**Heavy-lift carrier quadcopter for a rental fleet**

**Who needs it and why**
- A rental firm supplies crews who carry tools, hose and materials to steep or burnt ground.
- Crews change weekly, land hard and load the craft into vans in a hurry.

**Lift and flight**
- Carries 50 kg on a sling.
- Hovers 10 minutes with that load and lands with 20 % charge left.
- 68.4 V supply, to suit the depot's chargers; no more than 15 kW in loaded hover.
- Wheelbase 2260 mm, the class the firm's landing pads are laid out for.

**Transport and handling**
- Packed, it stands on its own feet within 1.2 m wide, 1.4 m long and 1.1 m high.
- At most 45 kg with its energy store out, for two people to lift.
- Nothing that one person lifts in daily use weighs over 15 kg.
- One person readies it, or renews its energy store, within 5 minutes and without tools.

**Hard use and safety**
- Survives touchdown at 1.5 m/s.
- Works in rain and dust, up to 40 °C.
- A fault in part of the energy store still allows a controlled landing.
- The pilot can stop the rotors even if the flight computer hangs.
- The depot can replace a damaged arm or blade with hand tools.

**Fits existing equipment**
- Sling shackle with a 12 mm pin.
- Payload plug: M12, four poles, 12 V, 1.5 A.

**Volume and cost**
- 400 craft a year.
- Parts cost aim: €9,000 per craft, without the energy store.

---

**1. What the craft has to carry**

I estimate 58 kg with batteries, so 108 kg with the load. Hover then asks 108 × 9.81 / 4 = 265 N per rotor. I size the drive for 282 N in hover, which leaves about 7 kg for growth, and 540 N at full thrust. Four rotors give 2,160 N, twice the loaded weight.

The cases that size the structure are:
- full lift on an arm: 540 N × 0.688 m = 370 N m at its hinge
- full yaw, when one diagonal lifts and the other sinks
- touchdown at 1.5 m/s
- an arm's own weight on the ground, about 33 N m

**2. The largest propellers the wheelbase allows**

A 2260 mm wheelbase puts the rotors on a 1598 mm square. Propellers of 1473 mm leave about 115 mm between the closest tips, because each rotor is tilted 4.5° about its arm to help yaw.

Loaded hover takes 17 N m × 180 rad/s × 4 = 12.2 kW at the shafts, or 15 kW from the batteries at 82 % efficiency. Propellers of 1.0 m would need about 1.47 times that power and cut the hover to 9 minutes.

**3. Direct drive, cooled by its own rotor**

A small motor with a reducer would add gears that wear in dust. A 45 rpm/V motor reaches 3,080 rpm unloaded on 68.4 V, and needs no gears: the 2,350 rpm of full thrust take 2,350 / 45 = 52 V, which leaves 16 V for losses. Whether full thrust is still reached near 60 V, where the craft lands, is to be tested.

| | Needed | Available |
|---|---|---|
| Hover | 17 N m | 19 N m rated |
| Full thrust | 33 N m | 37 N m peak |

The shaft runs in two 6003 bearings. A retainer under the lower one stops lift from pulling the rotor out. Ribs in the rotor cap draw air through shroud, seat and stator.

**4. Two batteries, sunk through the frame**

Two 30 Ah packs hold 2 × 68.4 × 30 = 4.1 kWh. One pack of that size would weigh 26.6 kg, over the lifting limit; each of the two weighs 13.3 kg. In parallel, either can supply the 220 A of hover, as each is rated at 450 A and its socket at 300 A.

Stood on the deck, the 293 mm packs would reach 1,093 mm and leave only 7 mm for a lid and its clearance. They hang by lugs on the deck instead, through wells in both plates, are guided by moulded rails, and plug into blind-mate sockets. Two spring plungers hold each down. Four quarter-turn studs free the dome.

**5. Arms that fold down**

Folded sideways, two arms on one side would collide: each reaches 776 mm from its pin, and the pins are 732 mm apart. Folded down they fit beside the legs. At 90° the motor shroud would reach 4 mm below the floor, so the fold stops at 80°.

- **Stops.** Lift presses the knuckle on two M6 screws, 47.5 mm above the pin: 370 / 0.0475 = 7.8 kN. The 10 mm pin sees 7,800 / (2 × 78) = 50 MPa in shear. Bending across brake plates and flanges governs: 3,900 × 13.9 / 98 = 550 MPa, against a yield of about 1,300 for hardened 420 steel.
- **Latch.** A screwed collar can be left half tight. A toggle goes 5° past dead centre and a ball lock pin secures its lever. I estimate 7 kN in the links at touchdown. At 3.5 kN each, the bowed 11.5 × 7.94 mm section sees 3,500/91 + 3,500 × 12.2/175 = 282 MPa, or about 326 at the inside of its bend, against about 500 MPa for 7075.
- **Friction.** Conical washers press the bush flanges on brake plates, to keep an unlatched arm where it is left. They are set to just hold its 33 N m, without reserve as yet. Raising it takes (33 + 33) / 0.688 = 96 N at the motor.
- **Tube.** Woven carbon, 50 × 46 mm. At the knuckle's end it carries 540 × 0.592 = 320 N m, or 92 MPa.

**6. A frame the price allows**

Carbon laminate plates would be lighter, but cost decides for laser-cut 6061 aluminium, 3.175 mm thick. One 30 × 60 mm hollow extrusion makes all five beams between them. The arm roots join both plates: 540 × 0.79 / 0.063 = 6.8 kN of shear in each plate, taken by spring pins as well as screws.

The landing frame is welded aluminium tube with rubber feet. If feet and legs give 20 mm, stopping 58 kg takes about 3.8 kN. I allow double that at the peak, or 1.9 kN a leg.

The sling hangs from a 250 kg swivel under the middle beam. Its ring opens 20 mm, enough for the 12 mm shackle pin.

**7. Blades that fold back and can be moulded**

A blade stiff enough to resist flutter is up to 14 mm thick, too thick to mould solid. Two glass-filled nylon shells are glued together round a 7075 tang. I estimate a pull of 5 kN per blade. The tang's eye sees 5,000 / (23 × 3.04) = 72 MPa, and its glue 5,000 / 4,100 = 1.2 MPa. Both are averages; spin tests must cover the peaks, fatigue, and damp and heat in the nylon. For transport both blades lie back along the arm under a strap.

**8. Power, cables and stopping**

Two tinned copper bars join the packs; one shape serves both poles. Each controller has its own 8 mm leads inside its arm. They pass over the fold pin, and loose turns in the tube pay out about 40 mm as the arm folds. Twin 12 V supplies feed the flight controller separately. Both also feed the radio and its stop relays, as a radio fed through the flight controller could fall silent with it. Each does so through its own diode and 1.5 A limiter, so no short can pull both down: with the radio's line shorted, the flight controller's main supply gives 8 / 12 + 1.5 = 2.2 A of its 5.

The radio's stop contact sets two latching relays that short all four throttle lines, with no processor between. A controller without a throttle signal drives nothing.

Foam seals the dome, and two 6 mm holes drain the chin.

**9. Making 400 a year**

- Arm roots, knuckles, levers, blade holders: milled; 1,600 a year does not repay casting dies. Tool access sets their pocket radii.
- Plates, links, clamps, tangs, bars: laser-cut flat, with precise holes finished in jigs.
- Beams, motor seats, dome blocks: extruded, sawn and machined, so each starts from one section.
- Shafts, pins, spacers, posts: turned; hinge pins and motor shafts are hardened.
- Nose, chin, tail, shrouds, rails, blade shells: moulded, with draft and rounded inside corners.
- Dome: vacuum-formed, as it is large and open.
- Bought: motor stators and magnet rings, controllers, bearings, packs, sockets, arm tubes, antennas, radar, camera.

**10. Assembly and service**

1. Weld and coat the landing frame; fit the feet.
2. Join bottom plate, roots, beams and top plate loosely; drive the spring pins, then tighten.
3. Fit rails, dome blocks, seal, swivel, sockets and bars.
4. Build the motors and arms; draw the cables through the roots, pin the arms, set friction and stops.
5. Connect the cables; fit bus cover and electronics.
6. Fit chin, camera, tail and nose; then packs, dome and matched blades.

A damaged arm comes off with its latch pins, hinge pin and cable ends. Its tube is glued to the knuckle, so the two are replaced together. For new blades the propeller comes off first, by its four M6 screws, as the pivot bolts' heads face the cap. Blades are replaced as matched pairs.

**11. Check against the brief**

| Target | Verdict |
|---|---|
| 50 kg payload | Thrust twice loaded weight by calculation; to be tested |
| 10 min, 20 % left | 4.1 × 0.8 / 15 = 13 min; to be tested |
| 68.4 V | Met |
| 15 kW hover | 15 kW, no margin; to be tested |
| 2260 mm wheelbase | Met |
| Packed size | Met: about 1.04 × 1.20 × 0.97 m |
| 45 kg without packs | 31 to 39 kg estimated; to be weighed |
| 15 kg single lift | Met: 13.3 kg |
| 5 minutes, no tools | No tools needed; time to be tested |
| 1.5 m/s touchdown | To be tested |
| Rain, dust, 40 °C | To be tested |
| Landing on one pack | 220 A against the socket's 300 A; to be tested |
| Independent stop | Provided: radio and stop relays draw on both 12 V supplies, and not through the flight controller; to be tested |
| Depot repair | Hand tools suffice; to be tried |
| Shackle and payload plug | Sizes met: 20 mm opening, four-pole M12 socket. Its fuse is rated at 2.5 A and loaded to 1.5 / 2.5 = 60 %, as one of 1.5 A could blow at steady full current; to be tested |
| 400 a year | Processes chosen for it; capacity to be proved |
| €9,000 | Not costed, so open until every part is priced; aluminium plates, one beam section and one bus bar serve it |

The trade-offs I accept, and what must still change in them:
- Aluminium may bring the craft to about 65 kg; thrust is then 1.9 times the loaded weight.
- At full yaw I estimate 164 MPa in the plates against a yield of 240. Their fatigue life under repeated yaws, above all at the windows' corners, must be worked out before release. Plates of 2.66 mm would see 164 × 3.175 / 2.66 = 196 MPa, too thin a margin where a break drops the craft. The 1/8 inch (3.175 mm) stock costs 0.6 kg more.
- The arms' bending frequencies, estimated at 16 to 19 Hz, lie below hover speed, so the rotors run through them before lift-off. Two roll and pitch modes, estimated at 29 to 30 Hz, lie just above loaded hover, and must be raised well above it, as lighter loads hover at the speeds just below, without lifting the arms' modes, as empty hover at 58 kg is at 1,720 × √(142 / 282) / 60 = 20.3 Hz, only 7 % above them; that need is missed. How to meet it is to be worked out, with the frequencies estimated anew, as the thicker plates shift them. A vibration test must confirm this.
- Folded motors clear the floor by only about 9 mm. A hard set-down could use that up, as feet and legs may give 20 mm. This stays open: how much sooner the fold must stop, within the packed width, is to be worked out.
- Hinge friction needs resetting as the flanges wear. A slipping arm can crush a hand, so the friction needs a reserve for wear and for rain on the dry flanges. It has none, so that need is missed, and how to provide it is to be worked out; raising an arm then takes more than 96 N.
- The lock pins come right out and can be lost, so a need is missed here too. Each must hang on a lanyard too short to reach the blades, which pass about 65 mm above it. Fixed beside the hole, a lanyard that lets the 49 mm pin out is itself 49 mm long, and the two would reach 98 mm; where to fix it is to be worked out.

Not yet in the model that follows:
- These hold up its release: a cure for the two modes, more room under the folded motors, the reserve of hinge friction, pin lanyards, and any change that the plates' fatigue life proves to need.

design.py (build123d, millimetres) builds the pieces and their assembly, and ends with product, the parts list, where each made piece names the folder of its shop programs. Its other words: bodies: what moves as one, the first standing still; joins: how the copies of a body hold; joints: a tree, each at 0 in the pose drawn; stops: copies that meet at the end of a range; loops: pins that close a linkage; cables: drawn only; order: each copy with the way it comes from, and how far; show: about six seconds of the product at work; carries: the load of its use; yearly: how many are made in a year; spec: the ratings, loads, sizes and flows of such a product; drives: what moves each axis; tools: tool points with their payload; balances: it walks, flies, swims or balances; tolerances: datums, sizes and fits that matter, by piece. Part 1 of 4:

FILE: design.py
"""Dual-battery carrier quadcopter with arms that fold down. The nose points to -y."""
import functools
import math

from build123d import *


# ---------------------------------------------------------------- layout
WHEELBASE = 2260
ARM_Z, ARM_ANGLE, ARM_REACH = 798, 39, 688  # height of the tubes, their angle to x, fold pin to rotor axis
ROTOR_XY = WHEELBASE / 2 / math.sqrt(2)
ROTOR_TILT = 4.5  # about the tube, to help the craft yaw
CORNERS = [(-1, -1), (1, -1), (1, 1), (-1, 1)]  # front right, front left, rear left, rear right
ROTOR_ANGLES = [-93, 90, 87, -93]
FOLD_RANGE, BLADE_RANGE = 80, 88  # laid back against their stops, the blades lie to both sides of the latch
CLEAR = {3: 3.4, 4: 4.5, 5: 5.5, 6: 6.6, 8: 9}
PITCH = {3: 0.5, 4: 0.7, 5: 0.8, 6: 1, 8: 1.25}
CORE = {3: 2.5, 4: 3.3, 5: 4.2, 6: 5, 8: 6.8}
SINK, THREAD_DEPTH = {3: 6.5, 5: 9.5, 8: 15}, {4: 10, 6: 15}  # counterbores; blind threads in aluminium
M4_WASHER = (9, 4.3, 0.8)
LEAD_IN, RUN = 0.5, 0.04  # chamfer of seats and shaft ends; play of a running pin
EDGE_BREAK = 0.3  # on the plates' outlines and windows and on the skids' ends, which hands and cables meet

# ---------------------------------------------------------------- centre frame
PLATE, HEAVY_PLATE = 3.175, 6.35
BEAM_W, BEAM_H, BEAM_WEB, BEAM_FLANGE, LAND_W, LAND_H = 30, 60, 1.5, 1.6, 10, 7  # hollow with screw lands
BEAM_Z0 = 737
BEAM_Z1 = BEAM_Z0 + BEAM_H
BELLY, DECK = BEAM_Z0 - PLATE, BEAM_Z1 + PLATE
FRAME_X = 220
SIDE_X, SIDE_HALF = FRAME_X - BEAM_W / 2, 277
CROSS_Y, CROSS_HALF, MID_HALF = 330, 130, FRAME_X - BEAM_W - 0.5
BLOCK_YS, BLOCK_PITCH = (-162, 138), 24  # unlike at front and rear, so that the dome locks one way round only
SIDE_SCREWS = sorted([-240, -50, 50, 240, *[y + s * BLOCK_PITCH / 2 for y in BLOCK_YS for s in (-1, 1)]])
CROSS_SCREWS, MID_SCREWS, SWIVEL_SCREWS = (-100, 100), (-170, 170), (-28, -16, 16, 28)
# In a yaw the arms twist the frame, and the webs between the windows and the battery wells take the shear.
BAY_WINDOW, FLOOR_WINDOW, DECK_SLOT = (72, 182, 42, 100), (30, 150, 40, 100), (50, 126, 285, 309)  # x0, x1, y0, y1
PANEL_T, PANEL_LAP, PANEL_CORNER = 0.8, 5, 14  # panels shut the floor's windows
OUTLET_XY, OUTLET_D, OUTLET_L = (0, 80), 12, 20  # socket for the payload's release hook or pump
SWIVEL_T, SWIVEL_H, EYE_RISE, EYE_RING = 4, 14, 31, (14, 4)  # swivel load ring
NOSE_WINDOW, TAIL_WINDOW = (62, 122, -436, -358), (44, 152, 358, 442)
NOSE_DECK = [(172, 343), (170, 424), (98, 468)]
TAIL_DECK = [(181, 346), (181, 436), (152, 464), (90, 464), (80, 480)]
RADAR_LEAD, CAMERA_LEAD, GROMMET_D = (168, -205), (0, -457), 10  # cable holes
SADDLE_XY, SADDLE, SADDLE_RISE, SADDLE_HOLE = (161, 182), (25, 28), 12.5, 4.8  # wire saddles keep the cables out of the battery wells
PACK_W, PACK_T, PACK_Y, PACK_Z0, PACK_Z1, PACK_CORNER, PACK_GROOVE = 286, 118, 209, 553, 846, 12, (10, 26)
WELL_PLAY, RAIL_PLAY, RAIL_WALL, RAIL_DRAFT = 2, 0.3, 2.5, 1  # a pack runs on two rails in its end grooves, clear of the plates
RAIL_X0, RAIL_X1, RAIL_HALF = PACK_W / 2 - PACK_GROOVE[0] + RAIL_PLAY, 147, PACK_GROOVE[1] / 2 - RAIL_PLAY
RAIL_HORN, RAIL_TOP, RAIL_FLARE = 28, 44, 20  # the horn gathers a pack that is started 6 mm aside
RAIL_FOOT, RAIL_SCREW = (163, 25, 3), (155, 18.5)  # its end, half width and thickness
PLUNGER_X, PLUNGER_Z, PLUNGER_D, PLUNGER_STROKE, RAIL_BOSS = 153, 17, 6, 6, 16
SOCKET_Y, SOCKET_H, SOCKET_SCREW, SOCKET_FUNNEL = 126, 30, 46, 2
SIGNAL_BLOCK, SIGNAL_PLAY = (14, 9, 10), 0.4  # six signal pins between the blades, which mate last: CAN, its ground and screen, and the inhibit pair
BUS_X, BUS_W, BUS_RISE, BUS_TAB, TAB_W, TAB_T = 22, 12, 22, 88, 14, 6  # bars, and the sockets' tabs that they are screwed to
BUS_NEAR, BUS_FAR, BUS_FEED, BARRIER_T = 64, 42, 14, 0.5  # terminals: next to a tab of their own pole, across from it, power module
LUG_T, LUG_REACH, WAVE_T, ARM_BARREL, FEED_BARREL = 2.5, 24, 0.5, 9.4, 5  # cable lugs and the wave washers on them
GUARD_X, GUARD_Y, GUARD_H, GUARD_WALL, GUARD_DRAFT, GUARD_TAB = 51, 108, 42, 2, 3, (57, 92)  # bus cover
GUARD_BLEND = 3.5  # its edges
GUARD_RIB, GUARD_RIB_X, GUARD_RIB_Z = 1.1, 10, 8  # its ribs: thickness at the tip, inner end, lower edge
HUB_X, HUB_L, HUB_W, HUB_T, HUB_RISE, HUB_HOLES, HUB_ROW = 118, 120, 68, 1.6, 12, (55, 29), 21
HUB_PLUGS = {"inlet": (-53, 0), "front button": (-53, -11), "rear button": (-53, 11),
             **{name: (x, -HUB_ROW) for name, x in (("front pack", -41), ("front right", -27), ("radio", -14), ("buses", 0), ("radar", 12), ("front left", 22), ("controller", 39))},
             **{name: (x, HUB_ROW) for name, x in (("rear pack", -41), ("rear right", -27), ("rear left", 16), ("payload", 28), ("compass", 40))}}
MODULE_X, MODULE, MODULE_HOLES = -126, (70, 44, 20), (28, 28)
FC_Y, FC, FC_HOLES = -372, (84, 56, 28), (49, 20)
RADIO_Y, RADIO, RADIO_HOLES = -428, (64, 38, 22), (39, 12)
COMPASS_Y, COMPASS, COMPASS_HOLES = 380, (44, 44, 14), (28, 14)
FOOT_T, PLUG_D, COAX_PLUG_D, PLUG_L = 2.5, 8, 5, 6  # mounting feet and plugs of the cased units; coaxial plugs are MMCX
MODULE_PORTS = {"plus": ((35, BUS_FEED, 15), (1, 0, 0)), "minus": ((35, -BUS_FEED, 15), (1, 0, 0)), "hub": ((21, 0, 20), (0, 0, 1)),
                "controller": ((-12, -22, 14), (0, -1, 0)), "sense": ((2, -22, 14), (0, -1, 0))}
FC_PORTS = {"hub": ((32, 28, 15), (0, 1, 0)), "buses": ((16, 28, 15), (0, 1, 0)), "sense": ((-16, 28, 15), (0, 1, 0)), "supply": ((-32, 28, 15), (0, 1, 0)),
            "radio": ((0, -18, 28), (0, 0, 1)), "coax -x": ((-42, 2, 20), (-1, 0, 0)), "coax +x": ((42, 2, 20), (1, 0, 0))}
RADIO_PORTS = {"link": ((0, 9, 22), (0, 0, 1)), "camera": ((0, -9, 22), (0, 0, 1)), "stop": ((21, 9, 22), (0, 0, 1)),
               "coax -x": ((-32, 0, 12), (-1, 0, 0)), "coax +x": ((32, 0, 12), (1, 0, 0))}
COMPASS_PORTS = {"hub": ((12, -22, 7), (0, -1, 0))}
SOCKET_PORT = ((37, 10, 20), (1, 0, 0))
RADAR_PORT = (120, 20, 0)

# ---------------------------------------------------------------- landing frame
LEG_D, LEG_WALL, SKID_D, TUBE_WALL, DRAIN_D = 30, 2, 28, 1.5, 8
SKID_X, SKID_Z, SKID_HALF, LEG_Y, LEG_LEAN = 360, 25, 333, 280, 11
BRACE_Z, COPE_LIP = 408, 7
LEG_LENGTH = (BELLY - HEAVY_PLATE - SKID_Z) / math.cos(math.radians(LEG_LEAN))
BRACE_VENT_X, BRACE_VENT_D = (BRACE_Z - SKID_Z) / math.cos(math.radians(LEG_LEAN)), 4  # along the leg, under the brace's end
BRACE_HALF = SKID_X - (BRACE_Z - SKID_Z) * math.tan(math.radians(LEG_LEAN))
FOOT_D, FOOT_HALF, FOOT_EAR, FOOT_EAR_T = 2 * SKID_Z, 56, (46, 30), 4.5
FOOT_SEAT, FOOT_CELL = 19, (40, 20, 50)  # the cells that let it give: diameter, from, to
RADAR_HALF, RADAR_Y, RADAR_Z, RADAR_SIDE, RADAR_SCREW = 143, -317, 446, 40, 11
TIE_Z = 500

# ---------------------------------------------------------------- fold hinge: x along the arm from the pin, z from the tube's axis
# Lift presses the knuckle on two stop screws (8 kN at full thrust); on the ground a toggle carries the arm (0.5 kN in its links, 7 kN in a hard landing).
# The links are bowed, and are the toggle's spring (10 kN/mm with the hinge); they yield at 11 kN. The stop screws are set for 2 kN in them: about 70 N on the lever's lip.
# An unlatched arm stays where the hand leaves it. Three conical washers pull the pin's shoulder with 6.5 kN against brake plate, bushes, tongue, second plate
# and one cheek, so the clevis is not bent. The bushes' flanges run dry on the plates, and the pin's screw is set until they just hold the level arm's 33 N m.
PIN_Z, PIN_D, BUSH_D, BUSH_L, BUSH_RIM = -26, 10, 13, 12, 1.5
PIN = (0, PIN_Z)
PIN_HEAD_D, PIN_TAKE_UP, CLEVIS_PLAY = 16, 1, 0.3  # the head slides in its cheek, which stands clear of the plate; the pin ends short of its washer
BRAKE_T, BRAKE_HEEL, BRAKE_PLAY = 1.9, 20, 0.1  # a brake plate's heel lies on the back of the clevis, so far to each side of the pin
PIN_WASHER, HINGE_SPRING, HINGE_SPRING_FITTED, HINGE_SPRINGS = (18, 6.4, 1.6), (14, 6.4, 1.5), 1.65, 3  # free height 1.95
ROOT_HALF, CLEVIS_HALF, CHEEK_R, STOP_X, HEAD_X, TAIL_X, HEAD_Z = 30, 21, 14, -12, -57, -135, 29
ROOT_Z0, ROOT_Z1 = BEAM_Z0 - ARM_Z, BEAM_Z1 - ARM_Z
ROOT_SCREWS = [(x, y) for x in (-124, -68) for y in (-24, 24)]
# Slotted spring pins take the 6 kN of shear in each plate. They are driven in from outside once the frame stands, and give by what the drilled holes stray.
ROOT_DOWELS = {side: [(x, -24), (x, 24)] for side, x in ((1, -96), (-1, -106))}  # in the top (1) and the bottom plate, clear of the seal and of the leg's weld
ROOT_DOWEL, DOWEL_WALL, DOWEL_PROUD, DOWEL_LEAD_IN, DRIFT_HOLE = (6, 14), 1.2, 1.5, 0.3, 9  # a pin's chamfer stands out of the plate
TAIL_POCKET, HEAD_POCKET, ROOT_WINDOW, BULKHEAD = 18, 24, (40, 38), 9
STOP_SCREWS, STOP_L, STOP_HEAD, STOP_NUT = [(-11, 21.5), (11, 21.5)], 20, 4, 3  # (y, z)
STOP_SEAT, STOP_GAP_Z, LUG_FOOT = -24, 4, -44  # the gap takes two spanners from the side, one on the head and one on the nut
GRIP_X, GRIP_T, GRIP_SQUEEZE, GRIP_CORNER = -122, 8, 0.5, 2  # harness grommet
POWER_LANE, SIGNAL_LANE, LANE_DROP = (5, 6), (3, -5), 34  # (y, z) of the cables over the pin, and how much lower they enter the root
POWER_D, PHASE_D, SIGNAL_D, THIN_D = 8, 6.4, 4, 3
WAY_D, WAY_Z, WAY_END, WAY_LIP = 30, 3, HEAD_X + 4, 1  # cable way
LINER_BORE, LINER_FLANGE, LINER_ROUND, LINER_DRAFT = 25, 1.5, 2, 0.5  # the cables slide in it as the arm folds
GATE_ROOM = 1  # depth of the flat on its flange
TONGUE_HALF, TONGUE_R, TONGUE_Z = CLEVIS_HALF - BRAKE_T - BUSH_RIM, 11, 27
# On hinge and frame, the woven carbon tube puts the arms' bending modes at 16 to 19 Hz, under the rotor's 21.5 Hz in empty and 29 Hz in loaded hover.
# The rotors run through them before lift-off; no tube of this diameter is stiff enough to lift them over the hover speeds.
ARM_D, ARM_WALL, SLEEVE_D, SLEEVE_X0, SLEEVE_X1, SLEEVE_FLAT = 50, 2, 58, 15, 96, 15
ARM_X0, ARM_X1, ARM_BOLT_X, ARM_BOLT_FACE, SPOT_FACE_D = 19, ARM_REACH - 74, 60, 28.5, 10
SOCKET_D, SLIP = ARM_D + 0.2, 0.05  # the tube strays 0.1; play of a pilot
STRAP_X, STRAP_W, STRAP_T = ARM_REACH - 170, 16, 3  # the blades' strap, kept wound on the tube
ANCHOR, FULCRUM, KNEE, SAFETY = (8, 42), (35, 42.6), (88, 39.2), (64, 41.5)  # the knee lies 5 degrees past dead centre
LATCH_D, LATCH_R, SAFETY_D, LEVER_HALF, RIB_HALF, LINK_Y = 8, 8.5, 5, 14, 7, 14.3
LINK_BOW, LINK_BEND, LINK_DEPTH, LINK_T = [(29, 52.5), (67, 52.3)], 25, 11.5, 7.94  # corners of the link's middle line, their radius, and its section
LOCK_HOLE, SAFETY_HOLE = SAFETY_D + 0.2, SAFETY_D + 0.6  # the pin's balls catch behind the lever; the rib leaves it room
DOWEL_SEAT, DOWEL_RUN = LATCH_D - 0.03, LATCH_D + 0.03
LINK_OUT = LINK_Y + LINK_T
LEVER_END, LEVER_HEEL, FORK_END, FORK_HALF = 101, 14.5, 77, RIB_HALF + 0.2
LIP_END, LIP_Z, LIP_T = 120, ARM_D / 2 + 20, 4.5  # two fingers go under the lever's lip
CLIP_D, CLIP_T, CLIP_GROOVE = 6, 0.7, 0.8

# ---------------------------------------------------------------- motor pod: origin where the rotor's axis meets the tube's
SEAT_X0, SEAT_X1, SOCKET_END, SEAT_HALF, SEAT_Z, SEAT_T, SEAT_RIB = -132, 39, -70, 30, 38, 5.5, 4
SEAT_KNEE, SEAT_KEEL, SEAT_TIP_Z, SLIT = -8, (9, -39), 24, 4
CLAMP_SCREWS, CLAMP_Z, KEY_X, KEY_L, KEY_HOLE_D = (-119, -85), -31.5, -108, 8, 5.1
KEY_SEAT = ARM_D / 2 - ARM_WALL + KEY_L  # the key screw's end stands in the tube's hole, flush with the bore, and sets the rotor's tilt; the clamp holds the seat
MOTOR_SCREWS = [(x, y) for x in (-19, 19) for y in (-19, 19)]
ESC_SCREWS = [(x, y) for x in (-126, -93) for y in (-22, 22)]
ESC_X0, ESC_X1, ESC_HALF, ESC_Z0, ESC_Z1, ESC_FLOOR = -139, -83, 44, 25, 72, 8
ESC_WINDOW = (-57, 22, 38)  # centre, length, width
SHROUD_SCREWS = [(-10, 22), (-100, 12)]
MOTOR_D, RING_Z0, RING_Z1, CAP_Z0, CAP_Z1, CAP_SKIN, SPIGOT_D = 153, 47, 87, 85, 97, 2.5, 135
RING_SCREW_R, RING_SCREWS, CAP_POCKET = 71.5, 6, (31, 64)
# Cooling air comes in under the shroud, rises through the seat, the carrier's windows and the stator, and is thrown out between the cap's vanes: 14 l/s in loaded hover.
INLET_XS, INLET_W, INLET_HALF = range(-40, 13, 13), 7.5, 32  # slots in the shroud's floor
VENT_W, VENT_ROOT, VENT_PITCH, POCKET_VENTS, RING_SINK = 17, 55, 17.5, 3, 3.2  # slots through the cap's rim
STATOR_D, STATOR_BORE, STATOR_Z0, STATOR_Z1, SLOTS, POLES, AIR_GAP = 137, 80, 54, 78, 36, 42, 0.7
SHAFT_D, BEARING_D, BEARING_W, RING_INNER = 17, 35, 10, 22.8  # 6003-2RS with C3 play, which the two fits need
BEARING_Z, JOURNAL_D, HOUSING_D = (36, 72), SHAFT_D + 0.005, BEARING_D - 0.015  # seats k5 and M7: the cooled carrier still grips at 55 C
PRELOAD, SPACER_BAND = 0.05, 0.02  # the inner spacer is so much shorter than the outer, which takes the play out of the pair; each length is held to plus or minus the band
RECESS_Z = BEARING_Z[0] - 0.2  # the outer rings are set in warm with retaining compound; the seat's floor is their second stop
PILOT_D, LIP_D, CARRIER_Z1, COLLAR_D, COLLAR_H, CARRIER_WINDOW = 44, 30, 84, 84, 4, (29.5, 13, 20)
CARRIER_FOOT_D, KEY_FLAT, KEY_HEADING = 66, 38.5, 45  # the windows break out of the foot's side; a flat over one spoke takes the stator's torque
SHAFT_HEAD, RETAINER = (24, 4), (23, 4)
PIVOT_X, HOLDER_W, HOLDER_T, HOLDER_BLOCK, HOLDER_TOP_T = 52, 42, 9, 29.8, HEAVY_PLATE
HOLDER_SCREWS = [(x, y) for x in (-20, 20) for y in (-11, 11)]
HOLDER_HOLLOW, HOLDER_RELIEF = (32, 5), 28  # diameter and floor; radius round each eye, which leaves the block's corners as the blades' stops
EYE_R, EYE_T, PIVOT_D, PIVOT_SINK = 24, 12, 16, 4.6
TANG_T, TANG_R, TANG_TAIL = 3.04, 20.5, (50, 13)  # a metal tang between the shells takes that pull to the sleeve
EYE_BUSH_D, EYE_BUSH_L, EYE_BUSH_GRIP = 18, 10, 0.04  # a dry bush to ISO 3547 in the tang lets the blade turn on the sleeve under that pull
FRICTION_D, FRICTION_T, DISC_SPRING, DISC_FITTED = 36, 1, (31.5, 16.3, 0.8), 1.3  # free height 1.85: 600 N, 3.5 N m of friction
HOLDER_GAP = EYE_T + 2 * FRICTION_T + DISC_FITTED
HOLDER_BORE, PIVOT_HOLE = SHAFT_HEAD[0] + SLIP, 8.2
BLADE_Z = CAP_Z1 + HOLDER_T + FRICTION_T + EYE_T / 2
# 58 inch: 282 N at 1720 rpm, 540 N at 2350. Rows: x from the pivot, trailing y, leading y, trailing z, leading z, thickness, fullness
BLADE = [(0, -23.3, 23.3, 0, 0, 11.6, 1), (14, -22.8, 22.8, 0, 0, 11.6, 1), (30, -22, 22, 0, 0, 11.6, 1), (60, -23, 23, -3, 3, 12.5, 0.6),
         (98, -41, 31, -15, 8, 13.5, 0.2), (138, -57, 37, -25, 12, 14, 0), (202, -51, 42, -18, 14, 13, 0), (306, -40, 43, -8, 15, 11, 0),
         (422, -29, 40, -1, 13, 8.5, 0), (535, -21, 32, 0, 8.5, 6, 0), (624, -19, 21, -5, 0.5, 3.8, 0), (684, -21, 5, -13, -10, 2.2, 0)]
BLADE_EDGE, BLADE_CAMBER = 1.5, 0.035
# The blade is thick enough not to flutter, and too thick to mould solid: two shells, glued all round the mean line
# The glue is a toughened epoxy on plasma-treated faces, with glass beads that keep the seam open while the shells cure in a nest; it bears under 1.5 MPa.
# Blades are paired on a moment scale to 0.1 g m, and each bell is balanced with putty in its fan pockets.
BLADE_SKIN, BOND_LINE, BED_PLAY = 1.6, 0.15, 0.2  # the tang's bed leaves more glue on each face than the seam has, so the tang never holds the seam apart
PEG_D, PEG_H, PEG_PLAY, PEG_SLOT = 3, 0.8, 0.2, 2
CELL_ROOT, CELL_CHORD = (54, 9), (0.14, 0.78)  # the cell starts at this x and half width, and spans this share of the chord
WHIP_X, WHIP_D, WHIP_L, WHIP_NECK = 54, 9, 130, 10

# ---------------------------------------------------------------- shells: a facet is (a point on it, heading of its normal, lean above level)
WALL, SHROUD_WALL, DOME_WALL, SEAM_Y, SEAM_Z, SEAM_GAP, SEAM_DRAFT = 2.5, 1.8, 1.7, 281, 767, 0.4, 1
SEAL_W, SEAL_T, SEAL_FITTED, SEAL_Y = 6, 3, 2, SEAM_Y + WALL  # foam on the deck, under the dome and the walls that shut nose and tail
BLEND, SMALL_BLEND, NOOK = 6, 4, 2  # edges of the covers, of their ears and the shrouds, and of the recesses
SHARP = 30  # walls that turn by more than this angle have an inside radius of half the wall
ROOT_ROUND = 0.6  # at the roots of ribs, bosses and wells
NOSE = [((0, -487, SEAM_Z), -90, 7.5), ((101, -487, SEAM_Z), -57, 6), ((182, -435, SEAM_Z), 0, 2.5),
        ((166, -422, 868), -55, 23), ((0, -474, 872), -90, 73)]
NOSE_SHOULDER = [((90, -474, 868), 123, -73), ((83, -474, 872), 142, -68)]
NOSE_RECESS = [((0, -476, 815), 90, -7.5), ((0, -476, 818), 90, -50), ((62, -476, 818), 40, -19)]
EAR = [((218, 0, DECK), 0, 6), ((0, 324, DECK), 90, 14), ((0, 0, 833), 0, 90), ((214, 0, 824), 0, 45), ((168, 0, DECK), 180, 2)]
EAR_SCREW, WELL_D = (198, 298), 10
SEAM_SIDE, SEAM_FRONT = [(-366, DECK), (-432, SEAM_Z)], [(74, 777), (94, SEAM_Z)]
ANTENNA_XY, ANTENNA_Z, ANTENNA_D, ANTENNA_H, PEDESTAL_D, MAST_D, MAST_PORT = (147, -370), 914, 35, 51, 38, 16, 22
MAST_THREADS, MAST_PORT_D = (12, 14), 9
SMA_D, SMA_PITCH, SMA_L, SMA_BODY, SMA_COLLAR = 6.35, 0.706, 7, 10, 11  # the socket in the mast: SMA, 1/4-36
CHIN_Y, CHIN_Z, CHIN_LIP = -348, 624, -318
CHIN_DRAIN_XY, CHIN_DRAIN_D = (100, -385), 6  # rain that runs off the nose into the chin leaves through its floor
SHUT_OFF = 3  # lean of an edge along which a mould's halves shut
CHIN = [((0, -487, SEAM_Z), -90, -2), ((101, -487, SEAM_Z), -57, -2), ((182, -435, SEAM_Z), 0, -1.5), ((0, -486, 738), -90, -24),
        ((100, -486, 736), -57, -23), ((180, -400, 712), 0, -21), ((0, -450, 656), -90, -48), ((0, CHIN_Y, BELLY), 90, -2), ((0, 0, CHIN_Z), 0, -90)]
CHIN_RIBS, CHIN_RIB_PITCH, CHIN_RIB_AT = 7, 10, (51, -45)  # on each lower corner facet: along it and down it from its point
CHIN_RIB_FOOT, CHIN_RIB_CREST, CHIN_RIB_H = (3, 70), (1.4, 60), 1.2
CAMERA_Y, CAMERA_Z, CAMERA_D, CAMERA_HALF, NICHE_Z, POST_XY, POST_D = -470, 682, 34, 34, 706, (45, -456), 10
CHIN_NICHE = [((0, 0, NICHE_Z), 0, 90), ((0, -443, NICHE_Z), 90, 4), ((55, 0, NICHE_Z), 0, 8)]
TAIL = [((181, 0, DECK), 0, 4), ((0, 464, DECK), 90, 6), ((181, 436, DECK), 46, 6), ((0, SEAM_Y, 864), 90, 84), ((170, SEAM_Y, 852), 6, 45)]
TAIL_VALLEY = [((0, SEAM_Y, 853), -90, -84), ((72, SEAM_Y, 853), 0, -45)]
TAIL_TAB, BUTTON_Z, BUTTON_D = (62, 472), 820, 12
# y, top of the skirt, crease x and z, shoulder x and z, crown
DOME = [(-274, 819, 183, 827, 172, 908, 932), (-170, 826, 182, 845, 157, 939, 957), (-40, 831, 180, 856, 148, 954, 969),
        (100, 828, 180, 850, 152, 940, 954), (200, 823, 181, 838, 161, 906, 919), (274, 819, 183, 827, 171, 866, 877)]
DOME_DRAFT, DOME_END_DRAFT, DOME_BAND, DOME_STEP, DOME_EDGE, DOME_SCREW_Z = 3, 3, (72, 92), 6, 6, DECK + 11
DOME_RADII = (10, -8, 20, -20, 24)
BLOCK_L, BLOCK_H, BLOCK_T, BLOCK_FOOT = 36, 18, 6, (6, 4)  # the foot: how far it runs in from its screws, and its thickness
STUD_D, STUD_HOLE, STUD_RIM = 5, 8, 1.2  # quarter-turn studs, the holes for their grommets and receptacles, the grommets' rims
BOWL_R, BOWL_Z, BOWL_LEANS = 86, 30, (26, -11)  # its widest line, and the lean of the cones above and below it
BOWL = [((0, 0, -29), 90, -87), ((0, 58, -25), 90, -48), ((-12, 82, BOWL_Z), 98, BOWL_LEANS[1])]
BOWL_RIB_XS, BOWL_RIB_T, BOWL_RIB_H = (-32, 32), 1.6, 3  # ribs on the upper cone
NECK_BAND, BAND_RISE = (-129, -113), 2  # a raised band round the tube's clamp
NECK = [((-136, 0, 0), 178, 0), ((-100, 47, 14), 92, 1), ((-100, 47, 4), 90, -32), ((0, 0, -43), 90, -88), ((-62, 0, -43), 8, -48)]
TOE = [((88, 0, 10), 6, -5), ((85, 20, 10), 45, -7), ((0, 43, 0), 90, -12), ((0, 0, -46), 90, -88), ((34, 0, -46), 172, -40), ((0, 0, 12), 90, 88)]
BOWL_RIM, NECK_RIM = ((0, 0, 46), 90, 88.5), ((0, 0, 24.5), 90, 88.5)

X, Y, Z = Vector(1, 0, 0), Vector(0, 1, 0), Vector(0, 0, 1)
UP = (Align.CENTER, Align.CENTER, Align.MIN)
DOWN = (Align.CENTER, Align.CENTER, Align.MAX)


# ================================================================ features
def sin(degrees):
    return math.sin(math.radians(degrees))


def cos(degrees):
    return math.cos(math.radians(degrees))


def tan(degrees):
    return math.tan(math.radians(degrees))


def four(x, y):
    return [(sx * x, sy * y) for sx, sy in CORNERS]


def facing(at, way, x_dir=None):
    """A place whose z points along way."""
    return Plane(Vector(at), x_dir=x_dir, z_dir=Vector(way)).location


def rod(at, way, d, length, d_end=None):
    plane = Plane(Vector(at), z_dir=Vector(way))
    return Solid.make_cone(d / 2, d_end / 2, length, plane) if d_end else Solid.make_cylinder(d / 2, length, plane)


def slab(x0, x1, y0, y1, z0, z1):
    return Solid.make_box(abs(x1 - x0), abs(y1 - y0), abs(z1 - z0), Plane((min(x0, x1), min(y0, y1), min(z0, z1))))


def bore(at, way, d, depth, lead_in=0):
    """A hole from at along way, in the piece that is being built."""
    add(rod(at, way, d, depth), mode=Mode.SUBTRACT)
    if lead_in:
        add(rod(at, way, d + 2 * lead_in, lead_in, d), mode=Mode.SUBTRACT)


def drill_depth(size, depth):
    return depth + 3 * PITCH[size]


def tapped(at, way, size, depth):
    """A blind metric thread, with its core hole three pitches deeper."""
    bore(at, way, size, depth)
    bore(at, way, CORE[size], drill_depth(size, depth))


def turned(profile):
    """Revolves a half section of (diameter, z) about z."""
    with BuildSketch(Plane.XZ) as section:
        Polygon(*[(d / 2, z) for d, z in profile], align=None)
    revolve(section.sketch, Axis.Z)


def ring_profile(outside, inside, height, edge=0.3):
    return [(inside + 2 * edge, 0), (outside - 2 * edge, 0), (outside, edge), (outside, height - edge), (outside - 2 * edge, height),
            (inside + 2 * edge, height), (inside, height - edge), (inside, edge)]


def across(half):
    """The sketch plane (x, z) from which an extrusion of 2 x half is centred on y = 0."""
    return Plane.XZ.offset(-half)


def facet_plane(facet, inset=0):
    point, heading, lean = facet
    return Plane(point, z_dir=(cos(heading) * cos(lean), sin(heading) * cos(lean), sin(lean))).offset(-inset)


def faceted(facets, inset=0, both=True, low=None, blend=0):
    """The convex body behind the facets, each moved in by inset; both: mirrored about x = 0 as well; blend: the radius of its edges before the inset."""
    body = Solid.make_box(1400, 1400, 1400, Plane((-700, -700, -200)))
    for facet in facets:
        face = facet_plane(facet, inset)
        point, normal = face.origin, face.z_dir
        for side in (1, -1) if both and abs(normal.X) > 1e-6 else (1,):
            plane = Plane((side * point.X, point.Y, point.Z), z_dir=(side * normal.X, normal.Y, normal.Z))
            body = body.split(plane, Keep.BOTTOM)
    body = body.fillet(blend - inset, body.edges()) if blend else body
    return body.split(Plane.XY.offset(low), Keep.TOP) if low else body


def sharp_edges(body, inside=True):
    """The edges at which the faces of a body meet in a sharp inside corner, or in a sharp outside one."""
    normals = {}
    for face in body.faces():
        for edge in face.edges():
            normals.setdefault(edge, []).append(face.normal_at(edge @ 0.5))
    return ShapeList(edge for edge, (m, *n) in normals.items()
                     if n and m.get_angle(n[0]) > SHARP and body.is_inside(edge @ 0.5 + (m - n[0]).normalized() * 0.03) == inside)


def eased(body, inset, radius=WALL / 2, where=lambda point: True):
    """The outside of a shell, or with inset the room in it, rounded where the shell would have a sharp inside corner."""
    edges = [edge for edge in sharp_edges(body, inside=not inset) if where(edge @ 0.5)]
    return body.solid().fillet(radius, edges) if edges else body


def both_sides(shape):
    return [shape, shape.mirror(Plane.YZ)]


def arm_place(k):
    """Origin on the tube's axis above the fold pin, x outward."""
    sx, sy = CORNERS[k]
    heading = math.degrees(math.atan2(sy * sin(ARM_ANGLE), sx * cos(ARM_ANGLE)))
    return Pos(sx * ROTOR_XY, sy * ROTOR_XY, ARM_Z) * Rot(0, 0, heading) * Pos(-ARM_REACH, 0, 0)


def hand(k):
    """+1 for a rotor that turns anticlockwise seen from above."""
    return -CORNERS[k][0] * CORNERS[k][1]


def pod_place(k):
    return arm_place(k) * Pos(ARM_REACH, 0, 0) * Rot(ROTOR_TILT * hand(k), 0, 0)


def rotor_place(k):
    return pod_place(k) * Rot(0, 0, ROTOR_ANGLES[k])


def spot(place, *point):
    return (place * Pos(*point)).position


def way(place, *direction):
    return spot(place, *direction) - place.position


def plan(k, x, y):
    """Where a point of arm k lies on the frame's plates."""
    p = spot(arm_place(k), x, y, 0)
    return p.X, p.Y


ARMS = range(4)
ROOT_HOLES = [plan(k, x, y) for k in ARMS for x, y in ROOT_SCREWS]
DOWEL_HOLES = {side: [plan(k, x, y) for k in ARMS for x, y in places] for side, places in ROOT_DOWELS.items()}
SIDE_HOLES = [(sx * SIDE_X, y) for sx in (-1, 1) for y in SIDE_SCREWS]
CROSS_HOLES = [(x, sy * CROSS_Y) for sy in (-1, 1) for x in CROSS_SCREWS]
MID_HOLES = [(x, 0) for x in MID_SCREWS]
FLANGE_HOLES = [plan(2, *ROOT_SCREWS[0]), plan(2, *ROOT_SCREWS[2]), (SIDE_X, SIDE_SCREWS[-1])]
UNIT_HOLES = [(x0 + x, y0 + y) for x0, y0, holes in ((MODULE_X, 0, MODULE_HOLES), (0, FC_Y, FC_HOLES), (0, RADIO_Y, RADIO_HOLES), (0, COMPASS_Y, COMPASS_HOLES))
              for x, y in four(*holes)] + four(*GUARD_TAB)
COVER_HOLES = four(*EAR_SCREW) + [(sx * TAIL_TAB[0], TAIL_TAB[1]) for sx in (-1, 1)]
SOCKET_HOLES = four(SOCKET_SCREW, SOCKET_Y)
RAIL_HOLES = [(x, y + s * RAIL_SCREW[1]) for x, y in four(RAIL_SCREW[0], PACK_Y) for s in (-1, 1)]
CLINCH_HOLES = COVER_HOLES + SOCKET_HOLES + RAIL_HOLES
STANDOFF_HOLES = [(HUB_X + x, y) for x, y in four(*HUB_HOLES)]
CLINCH = (5.4, 7.9)  # shank and body of an M4 clinch nut
DECK_THREADS = {3: UNIT_HOLES}
DECK_CLINCHED = {4.2: STANDOFF_HOLES, CLINCH[0]: CLINCH_HOLES}


# ================================================================ centre frame
def beam_void():
    w, h, land, top = BEAM_W / 2 - BEAM_WEB, BEAM_H / 2 - BEAM_FLANGE, LAND_W / 2, BEAM_H / 2 - LAND_H
    half = [(w, h), (land + BEAM_WEB, h), (land, top), (-land, top), (-land - BEAM_WEB, h), (-w, h)]
    return half + [(-u, -v) for u, v in half]


def beam_stock(half):
    """The frame's extrusion along x."""
    with BuildSketch(Plane.YZ) as section:
        Rectangle(BEAM_W, BEAM_H)
        Polygon(*beam_void(), align=None, mode=Mode.SUBTRACT)
    extrude(section.sketch, half, both=True)


def beam_threads(top, bottom):
    """(x, side, size) of the threads through the lands."""
    return [(x, 1, 5) for x in top] + [(x, -1, 5) for x in bottom]


SIDE_THREADS = beam_threads([-y for y in SIDE_SCREWS], [-y for y in SIDE_SCREWS])
CROSS_THREADS = beam_threads(CROSS_SCREWS, CROSS_SCREWS)
MID_THREADS = beam_threads(MID_SCREWS, (*MID_SCREWS, *SWIVEL_SCREWS))


def make_beam(half, threads, mitre=0):
    with BuildPart() as beam:
        beam_stock(half + BEAM_W * bool(mitre))
        for end in (-1, 1) if mitre else ():
            split(bisect_by=Plane((end * half, 0, 0), z_dir=(end * cos(mitre), -sin(mitre), 0)), keep=Keep.BOTTOM)
        for x, side, size in threads:
            bore((x, 0, side * BEAM_H / 2), -side * Z, size, LAND_H + 1)
    return beam.part


def make_side_beam():
    return make_beam(SIDE_HALF, SIDE_THREADS, ARM_ANGLE)


def make_cross_beam():
    return make_beam(CROSS_HALF, CROSS_THREADS)


def make_payload_beam():
    return make_beam(MID_HALF, MID_THREADS)


def plate_corner():
    """The plates' edge round the rear left arm root."""
    edge = ROOT_HALF + 2
    return [(FRAME_X, plan(2, HEAD_X, -edge)[1] - (plan(2, HEAD_X, -edge)[0] - FRAME_X) * tan(ARM_ANGLE)), plan(2, HEAD_X - 1, -edge), plan(2, HEAD_X - 1, edge)]


def plate_outline(front, rear):
    half = [(x, -y) for x, y in reversed(plate_corner() + front)] + plate_corner() + rear
    return half + [(-x, y) for x, y in reversed(half)]


def windows(x0, x1, y0, y1, radius, ends=(-1, 1)):
    with Locations(*[(sx * (x0 + x1) / 2, sy * (y0 + y1) / 2) for sx in (-1, 1) for sy in ends]):
        RectangleRounded(x1 - x0, y1 - y0, radius, mode=Mode.SUBTRACT)


def round_holes(d, places):
    with Locations(*places):
        Circle(d / 2, mode=Mode.SUBTRACT)


def frame_holes(side):
    """What the top (1) and the bottom plate (-1) share."""
    with Locations((0, -PACK_Y), (0, PACK_Y)):
        RectangleRounded(PACK_W + 2 * WELL_PLAY, PACK_T + 2 * WELL_PLAY, PACK_CORNER + WELL_PLAY, mode=Mode.SUBTRACT)
        Rectangle(2 * RAIL_X1 + 0.2, PACK_GROOVE[1] + 0.1, mode=Mode.SUBTRACT)  # notches that place the rails
    round_holes(CLEAR[6], ROOT_HOLES)
    round_holes(ROOT_DOWEL[0], DOWEL_HOLES[side])
    round_holes(CLEAR[5], SIDE_HOLES + CROSS_HOLES + MID_HOLES)


def make_top_plate():
    with BuildPart() as plate:
        with BuildSketch() as sketch:
            Polygon(*plate_outline(NOSE_DECK, TAIL_DECK), align=None)
            fillet(sketch.vertices(), 3)
            frame_holes(1)
            windows(*BAY_WINDOW, 12)
            windows(*DECK_SLOT, 10)
            for window in (NOSE_WINDOW, TAIL_WINDOW):
                windows(*window, 14, ends=[1])
            round_holes(CLEAR[8], [(sx * ANTENNA_XY[0], ANTENNA_XY[1]) for sx in (-1, 1)])
            round_holes(CLEAR[4], [(sx * POST_XY[0], POST_XY[1]) for sx in (-1, 1)])
            round_holes(GROMMET_D, [CAMERA_LEAD])
            for d, places in (DECK_THREADS | DECK_CLINCHED).items():
                round_holes(d, places)
        extrude(amount=PLATE)
    return plate.part


def make_bottom_plate():
    edge = [(176, CROSS_Y + BEAM_W / 2)]
    with BuildPart() as plate:
        with BuildSketch() as sketch:
            Polygon(*plate_outline(edge, edge), align=None)
            fillet(sketch.vertices(), 3)
            frame_holes(-1)
            windows(*FLOOR_WINDOW, 12)
            round_holes(CLEAR[5], [(x, 0) for x in SWIVEL_SCREWS])
            round_holes(OUTLET_D + 0.3, [OUTLET_XY])
            round_holes(GROMMET_D, [RADAR_LEAD])
            round_holes(SADDLE_HOLE, four(*SADDLE_XY))
        extrude(amount=PLATE)
    return plate.part


PANEL = (FLOOR_WINDOW[1] - FLOOR_WINDOW[0] + 2 * PANEL_LAP, FLOOR_WINDOW[3] - FLOOR_WINDOW[2] + 2 * PANEL_LAP)


def make_belly_panel():
    with BuildPart() as panel:
        with BuildSketch():
            RectangleRounded(*PANEL, PANEL_CORNER)
        extrude(amount=PANEL_T)
    return panel.part


def rail_body(inset=0):
    """The outside of a battery rail, or with inset the room in it; x runs from the middle of the pack, z from the deck."""
    sides = [((RAIL_X0 + 3, s * RAIL_HALF, RAIL_HORN), s * (90 + RAIL_DRAFT), lean) for s in (1, -1) for lean in (0, RAIL_FLARE)]
    faces = [((RAIL_X0, 0, RAIL_HORN), 180, lean) for lean in (0, RAIL_FLARE)]
    ends = [((RAIL_X1, 0, RAIL_TOP), 180, 90 - RAIL_DRAFT), ((RAIL_X1, 0, BELLY - DECK - 1), 180, RAIL_DRAFT - 90)]
    return faceted([*sides, *faces, *ends, ((RAIL_X1 + 2 * inset, 0, 0), 0, 0)], inset, both=False)


RAIL_SEAT = RAIL_FOOT[2] - (RAIL_SCREW[0] - RAIL_X1) * tan(RAIL_DRAFT / 2)


def rail_blank():
    """A channel whose back runs in the pack's end groove, with a horn to start the pack, a foot, and a boss for the plunger."""
    end, half, thick = RAIL_FOOT
    foot = faceted([((RAIL_X1, 0, thick), 0, 90 - RAIL_DRAFT / 2), ((RAIL_X1, 0, 0), 0, RAIL_DRAFT / 2 - 90), ((end, 0, 0), 0, 0), ((RAIL_X0, 0, 0), 180, 0),
                    *[((RAIL_X1, s * half, 0), s * (90 - RAIL_DRAFT), 0) for s in (1, -1)]], both=False)
    with BuildPart() as rail:
        add(rail_body())
        add([eased(room, RAIL_WALL, RAIL_WALL / 2) for room in rail_body(RAIL_WALL).cut(foot).solids()], mode=Mode.SUBTRACT)
        add(foot.split(Plane.YZ.offset(RAIL_X1), Keep.TOP))
        add(rod((RAIL_X0 + 1, 0, PLUNGER_Z), X, RAIL_BOSS + 0.4, PLUNGER_X - RAIL_X0 - 1, RAIL_BOSS))
        fillet(sharp_edges(rail.part).filter_by(GeomType.CIRCLE), ROOT_ROUND)
    return rail.part


def make_battery_rail():
    with BuildPart() as rail:
        add(rail_blank())
        bore((PLUNGER_X, 0, PLUNGER_Z), -X, 10, PLUNGER_X - RAIL_X0)
        for s in (-1, 1):
            bore((RAIL_SCREW[0], s * RAIL_SCREW[1], 0), Z, CLEAR[4], RAIL_FOOT[2])
    return rail.part


# Each socket has plus at its own +x, and the rear one is the front one turned round: so plus lies at front left and rear right.
# The plus bar joins these two tabs from below. The minus bar is the same piece turned over about x, and joins the other two from above.
BUS_PADS = [(BUS_X, -BUS_TAB), (-BUS_X, BUS_TAB)]
BUS_LUGS = [(s * BUS_X, s * y) for s in (1, -1) for y in (-BUS_NEAR, BUS_FAR)] + [(-BUS_X, BUS_FEED)]
BAR_TOP = {1: BUS_RISE - TAB_T, -1: BUS_RISE + HEAVY_PLATE}  # over the deck, by pole


def make_bus_bar():
    with BuildPart() as bar:
        with BuildSketch() as sketch:
            Rectangle(BUS_W, 2 * BUS_NEAR + BUS_W)
            with Locations(*[(math.copysign(BUS_X / 2 + TAB_W / 4, x), y) for x, y in BUS_LUGS]):
                Rectangle(BUS_X + TAB_W / 2, BUS_W)
            with Locations(*[(x, math.copysign(BUS_NEAR + BUS_TAB, y) / 2) for x, y in BUS_PADS]):
                Rectangle(TAB_W, BUS_TAB - BUS_NEAR + BUS_W)
            fillet(sketch.vertices(), 3)
            round_holes(5, BUS_PADS + BUS_LUGS)
        extrude(amount=HEAVY_PLATE)
    return bar.part


# (pole, side, y). Every lug points away from the bars, so no cable crosses the other pole.
ARM_LUGS = [(pole, sx, sy * (BUS_NEAR if pole == -sx * sy else BUS_FAR)) for sx, sy in CORNERS for pole in (1, -1)]
FEED_LUGS = [(pole, -1, pole * BUS_FEED) for pole in (1, -1)]
GUARD_RIBS = [(sx, sy * (BUS_NEAR + BUS_FAR) / 2) for sx, sy in CORNERS] + [(-1, s * (BUS_FAR + BUS_FEED) / 2) for s in (-1, 0, 1)]


def lug_axis(pole, barrel):
    return BAR_TOP[pole] + barrel / 2 + 0.2


def guard_body(inset=0):
    """The outside of the bus cover, or with inset the room under it."""
    ends = [((0, s * GUARD_Y, 0), 90 * s, GUARD_DRAFT) for s in (-1, 1)]
    return faceted([((GUARD_X, 0, 0), 0, GUARD_DRAFT), ((0, 0, GUARD_H), 0, 90), *ends], inset, low=-1 - inset, blend=GUARD_BLEND)


def make_bus_cover():
    """Keeps fingers off the bars while the packs are changed; a rib stands between any two lugs that lie close together."""
    with BuildPart() as cover:
        add(guard_body())
        with BuildSketch():
            with Locations(*four(GUARD_TAB[0] - 2, GUARD_TAB[1])):
                RectangleRounded(16, 14, 3)
            round_holes(CLEAR[3], four(*GUARD_TAB))
        extrude(amount=FOOT_T)
        add(guard_body(GUARD_WALL), mode=Mode.SUBTRACT)
        split(bisect_by=Plane.XY)
        for side, y in GUARD_RIBS:
            flanks = [((0, y + s * GUARD_RIB / 2, GUARD_RIB_Z), 90 * s, -0.6) for s in (-1, 1)]
            add(faceted([*flanks, ((side * GUARD_RIB_X, 0, GUARD_H), 90 + 90 * side, -1)], both=False, low=GUARD_RIB_Z) & guard_body(GUARD_WALL / 2))
        fillet(sharp_edges(cover.part).filter_by(lambda edge: edge.length > GUARD_WALL + 1), ROOT_ROUND)
        for lugs, barrel in ((ARM_LUGS, ARM_BARREL), (FEED_LUGS, FEED_BARREL)):
            for pole, side, y in lugs:
                axis = lug_axis(pole, barrel)
                with BuildSketch(Plane.YZ):
                    with Locations((y, axis)):
                        Circle(barrel / 2)
                        Trapezoid(barrel + 2 * axis * tan(1), axis, 89, align=(Align.CENTER, Align.MAX))
                extrude(amount=side * GUARD_X, mode=Mode.SUBTRACT)
        for s in (-1, 1):  # the sockets' tabs pass through both ends
            with BuildSketch(Plane.XZ.offset(s * BUS_TAB)):
                with Locations((-BUS_X, 0), (BUS_X, 0)):
                    Trapezoid(TAB_W + 2, BUS_RISE + 0.5, 89, align=(Align.CENTER, Align.MIN))
            extrude(amount=s * (GUARD_Y - BUS_TAB), mode=Mode.SUBTRACT)
    return cover.part


def make_hub_board():
    with BuildPart() as board:
        with BuildSketch():
            Rectangle(HUB_L, HUB_W)
            round_holes(3.2, four(*HUB_HOLES))
        extrude(amount=HUB_T)
    return board.part


def mast_profile():
    height, c = ANTENNA_Z - WALL - DECK, LEAD_IN
    low, high = MAST_THREADS[0], height - MAST_THREADS[1]
    return [(8, 0), (MAST_D - 2 * c, 0), (MAST_D, c), (MAST_D, height - c), (MAST_D - 2 * c, height), (8, height), (8, high), (CORE[8], high), (CORE[8], low), (8, low)]


def make_antenna_mast():
    with BuildPart() as mast:
        turned(mast_profile())
        bore((MAST_D, 0, MAST_PORT), -X, MAST_PORT_D, MAST_D)
        with Locations(facing((0, 0, MAST_PORT), -X)):  # the drill's point
            Cone(MAST_PORT_D / 2, 0, 0.3 * MAST_PORT_D, align=UP, mode=Mode.SUBTRACT)
    return mast.part


POST_L, POST_THREAD = BEAM_Z1 - NICHE_Z - WALL, 10


def make_chin_post():
    with BuildPart() as post:
        Cylinder(POST_D / 2, POST_L, align=UP)
        chamfer(post.edges().filter_by(GeomType.CIRCLE), LEAD_IN)
        tapped((0, 0, 0), Z, 4, POST_THREAD)
        tapped((0, 0, POST_L), -Z, 4, POST_THREAD)
    return post.part


def skirt_x(z, inset=0):
    return FRAME_X - (z - DECK) * tan(DOME_DRAFT) - inset / cos(DOME_DRAFT)

def block_section():
    """(x, z) from the screws that hold the block down. Its face bears on the dome's grommet, and it stands clear of the seal."""
    (back, thick), toe = BLOCK_FOOT, FRAME_X - SEAL_W - 0.3 - SIDE_X
    face = lambda z, inset=0: (skirt_x(DECK + z, DOME_WALL + STUD_RIM + inset) - SIDE_X, z)
    return [(-back, 0), (toe, 0), (toe, SEAL_T + 0.3), face(SEAL_T + 0.3), face(BLOCK_H), face(BLOCK_H, BLOCK_T), face(thick, BLOCK_T), (-back, thick)]


SKIRT_OUT = Vector(cos(DOME_DRAFT), 0, sin(DOME_DRAFT))
BLOCK_FACE = Vector(skirt_x(DOME_SCREW_Z, DOME_WALL + STUD_RIM) - SIDE_X, 0, DOME_SCREW_Z - DECK)


def make_dome_block():
    with BuildPart() as block:
        with BuildSketch(across(BLOCK_L / 2)):
            Polygon(*block_section(), align=None)
        extrude(amount=BLOCK_L)
        for s in (-1, 1):
            bore((0, s * BLOCK_PITCH / 2, 0), Z, CLEAR[5], BLOCK_FOOT[1])
        bore(BLOCK_FACE, -SKIRT_OUT, STUD_HOLE, BLOCK_T)
    return block.part


# ================================================================ landing frame, one weldment
def tube(d, x0, x1, wall=TUBE_WALL):
    with BuildSketch(Plane.YZ.offset(x0)) as section:
        Circle(d / 2)
        Circle(d / 2 - wall, mode=Mode.SUBTRACT)
    extrude(section.sketch, x1 - x0)


def make_skid():
    with BuildPart() as skid:
        tube(SKID_D, -SKID_HALF, SKID_HALF)
        chamfer(skid.edges().filter_by(GeomType.CIRCLE), EDGE_BREAK)
        for x in (-LEG_Y, LEG_Y):
            bore((x, -SKID_D, 0), Y, CLEAR[4], 2 * SKID_D)
            bore((x, 0, 0), Z, DRAIN_D, SKID_D)  # the leg vents and drains through the skid's open ends
    return skid.part


def make_leg():
    """Along x from the skid's axis, which is z."""
    with BuildPart() as leg:
        tube(LEG_D, COPE_LIP, LEG_LENGTH + LEG_D, LEG_WALL)
        split(bisect_by=Plane((LEG_LENGTH, 0, 0), z_dir=(cos(LEG_LEAN), sin(LEG_LEAN), 0)), keep=Keep.BOTTOM)
        bore((0, 0, -LEG_D), Z, SKID_D, 2 * LEG_D)
        bore((BRACE_VENT_X, 0, 0), -Y, BRACE_VENT_D, LEG_D)  # the brace vents into the leg as it is welded
    return leg.part


def make_brace():
    with BuildPart() as brace:
        tube(SKID_D, -BRACE_HALF + COPE_LIP, BRACE_HALF - COPE_LIP)
        for end in (-1, 1):
            up = Vector(-end * sin(LEG_LEAN), 0, cos(LEG_LEAN))
            bore(Vector(end * BRACE_HALF, 0, 0) - up * LEG_D, up, LEG_D, 2 * LEG_D)
    return brace.part


LEG_TOP = (SKID_X - LEG_LENGTH * sin(LEG_LEAN), LEG_Y)


def make_leg_flange():
    """About the top of the rear left leg, which it shuts."""
    holes = [(x - LEG_TOP[0], y - LEG_TOP[1]) for x, y in (*FLANGE_HOLES, plan(2, *ROOT_DOWELS[-1][0]))]
    with BuildPart() as flange:
        with BuildSketch() as sketch:
            Polygon((-54, -12), (-22, -52), (-6, -52), (22, -10), (22, 22), (10, 38), (-6, 36), align=None)
            fillet(sketch.vertices(), 6)
            round_holes(CLEAR[6], holes[:2])
            round_holes(CLEAR[5], holes[2:3])
            round_holes(DRIFT_HOLE, holes[3:])
        extrude(amount=HEAVY_PLATE / 2, both=True)
    return flange.part


def make_radar_tab():
    """About the brace's axis: x forward, y up."""
    ahead, above, half = -RADAR_Y - LEG_Y, RADAR_Z - BRACE_Z, RADAR_SIDE / 2
    with BuildPart() as tab:
        with BuildSketch() as sketch:
            Polygon((-8, 0), (0, -8), (ahead + half, above - half), (ahead + half, above + half), (ahead - half, above + half), (-8, 20), align=None)
            fillet(sketch.vertices().filter_by(lambda v: v.Y > 10), 4)
            Circle(SKID_D / 2, mode=Mode.SUBTRACT)
            round_holes(CLEAR[4], [(ahead, above - RADAR_SCREW), (ahead, above + RADAR_SCREW)])
        extrude(amount=PLATE / 2, both=True)
    return tab.part


def foot_cells():
    d, start, end = FOOT_CELL
    return [rod((0, s * start, 0), s * Y, d, end - start) for s in (-1, 1)]


def make_foot():
    """Half of a rubber boot round the joint of leg (z) and skid (y); x is its thickness."""
    with BuildPart() as foot:
        add(rod((0, -FOOT_HALF, 0), Y, FOOT_D, 2 * FOOT_HALF))
        fillet(foot.edges().filter_by(GeomType.CIRCLE), 3)
        with BuildSketch(Plane.YZ):
            with Locations(*[(s * FOOT_EAR[0], FOOT_EAR[1] - 4) for s in (-1, 1)]):
                RectangleRounded(13, 21, 6)
        extrude(amount=FOOT_EAR_T)
        split(bisect_by=Plane.YZ)
        bore((0, -FOOT_HALF, 0), Y, SKID_D, 2 * FOOT_HALF)
        bore((0, 0, 0), Z, LEG_D + 4, FOOT_D)  # room for the bead
        add(foot_cells(), mode=Mode.SUBTRACT)
        for s in (-1, 1):
            bore((0, s * FOOT_EAR[0], FOOT_EAR[1]), X, CLEAR[4], FOOT_EAR_T)
        bore((0, 0, 0), X, CLEAR[4], FOOT_D)
        bore((FOOT_SEAT, 0, 0), X, 13, FOOT_D)
    return foot.part


# ================================================================ fold hinge and its toggle latch
def tangent(centre, radius, heading):
    return centre[0] + radius * cos(heading), centre[1] + radius * sin(heading)


def make_arm_root():
    with BuildPart() as root:
        with BuildSketch(across(ROOT_HALF)) as side:
            Polygon((TAIL_X, ROOT_Z0), (-38, ROOT_Z0), tangent(PIN, CHEEK_R, -62), tangent(PIN, CHEEK_R, 26), (STOP_X, HEAD_Z - 4), (STOP_X, HEAD_Z),
                    (HEAD_X, HEAD_Z), (HEAD_X, ROOT_Z1), (TAIL_X, ROOT_Z1), align=None)
            fillet(side.vertices().sort_by_distance((STOP_X, HEAD_Z - 4))[0], 9)
            with Locations(PIN):
                Circle(CHEEK_R)
            with Locations(((ROOT_SCREWS[0][0] + ROOT_SCREWS[2][0]) / 2, (ROOT_Z0 + ROOT_Z1) / 2)):
                RectangleRounded(*ROOT_WINDOW, 9, mode=Mode.SUBTRACT)
        extrude(amount=2 * ROOT_HALF)
        add(slab(STOP_X, 2 * CHEEK_R, -CLEVIS_HALF - CLEVIS_PLAY, CLEVIS_HALF, ROOT_Z0, HEAD_Z), mode=Mode.SUBTRACT)
        with BuildSketch(across(LEVER_HALF)):  # lug for the links
            Polygon((LUG_FOOT, HEAD_Z), (STOP_X, HEAD_Z), (STOP_X, ANCHOR[1] - LATCH_R), tangent(ANCHOR, LATCH_R, -90), tangent(ANCHOR, LATCH_R, 90),
                    (STOP_X, ANCHOR[1] + LATCH_R), (LUG_FOOT, HEAD_Z + 4), align=None)
            with Locations(ANCHOR):
                Circle(LATCH_R)
        extrude(amount=2 * LEVER_HALF)
        with BuildSketch(Plane.XY.offset(ROOT_Z0)):  # the cables' way down to the frame
            with Locations((STOP_X - BULKHEAD, 0)):
                RectangleRounded(-TAIL_X + 20, 2 * TAIL_POCKET, 9, align=(Align.MAX, Align.CENTER))
                RectangleRounded(STOP_X - BULKHEAD - WAY_END, 2 * HEAD_POCKET, 9, align=(Align.MAX, Align.CENTER))
        extrude(amount=BEAM_H, mode=Mode.SUBTRACT)
        add(slab(STOP_SEAT, 2 * CHEEK_R, -ROOT_HALF, ROOT_HALF, STOP_GAP_Z, ANCHOR[1] - LATCH_R), mode=Mode.SUBTRACT)
        for y, z in STOP_SCREWS:
            tapped((STOP_SEAT, y, z), -X, 6, THREAD_DEPTH[6])
        bore((STOP_X, 0, WAY_Z), -X, WAY_D, STOP_X - WAY_END, WAY_LIP)
        bore((0, -ROOT_HALF, PIN_Z), Y, PIN_HEAD_D, ROOT_HALF, LEAD_IN)
        bore((0, 0, PIN_Z), Y, PIN_D, ROOT_HALF)
        bore((ANCHOR[0], LEVER_HALF, ANCHOR[1]), -Y, LATCH_D, 2 * LEVER_HALF)
        for x, y in ROOT_SCREWS:
            tapped((x, y, ROOT_Z1), -Z, 6, THREAD_DEPTH[6])
            tapped((x, y, ROOT_Z0), Z, 6, THREAD_DEPTH[6])
        for side, z in ((1, ROOT_Z1), (-1, ROOT_Z0)):
            for x, y in ROOT_DOWELS[side]:
                bore((x, y, z), -side * Z, ROOT_DOWEL[0], BEAM_H / 2, DOWEL_LEAD_IN)
    return root.part


GRIP_OUTLINE = [(x, y + (ROOT_Z0 + ROOT_Z1) / 2) for x, y in four(TAIL_POCKET + GRIP_SQUEEZE, BEAM_H / 2 + GRIP_SQUEEZE)]
GRIP_HOLES = [(d, (s * y, z - LANE_DROP)) for d, (y, z) in ((POWER_D, POWER_LANE), (SIGNAL_D, SIGNAL_LANE)) for s in (-1, 1)]


def make_harness_grommet():
    """Squeezed into the mouth of the root, it grips the arm's cables."""
    with BuildPart() as grommet:
        with BuildSketch() as sketch:  # knife cuts from the edge, which let the cables in, are left out
            Polygon(*GRIP_OUTLINE, align=None)
            fillet(sketch.vertices(), GRIP_CORNER)
            for d, at in GRIP_HOLES:
                round_holes(d, [at])
        extrude(amount=GRIP_T)
    return grommet.part
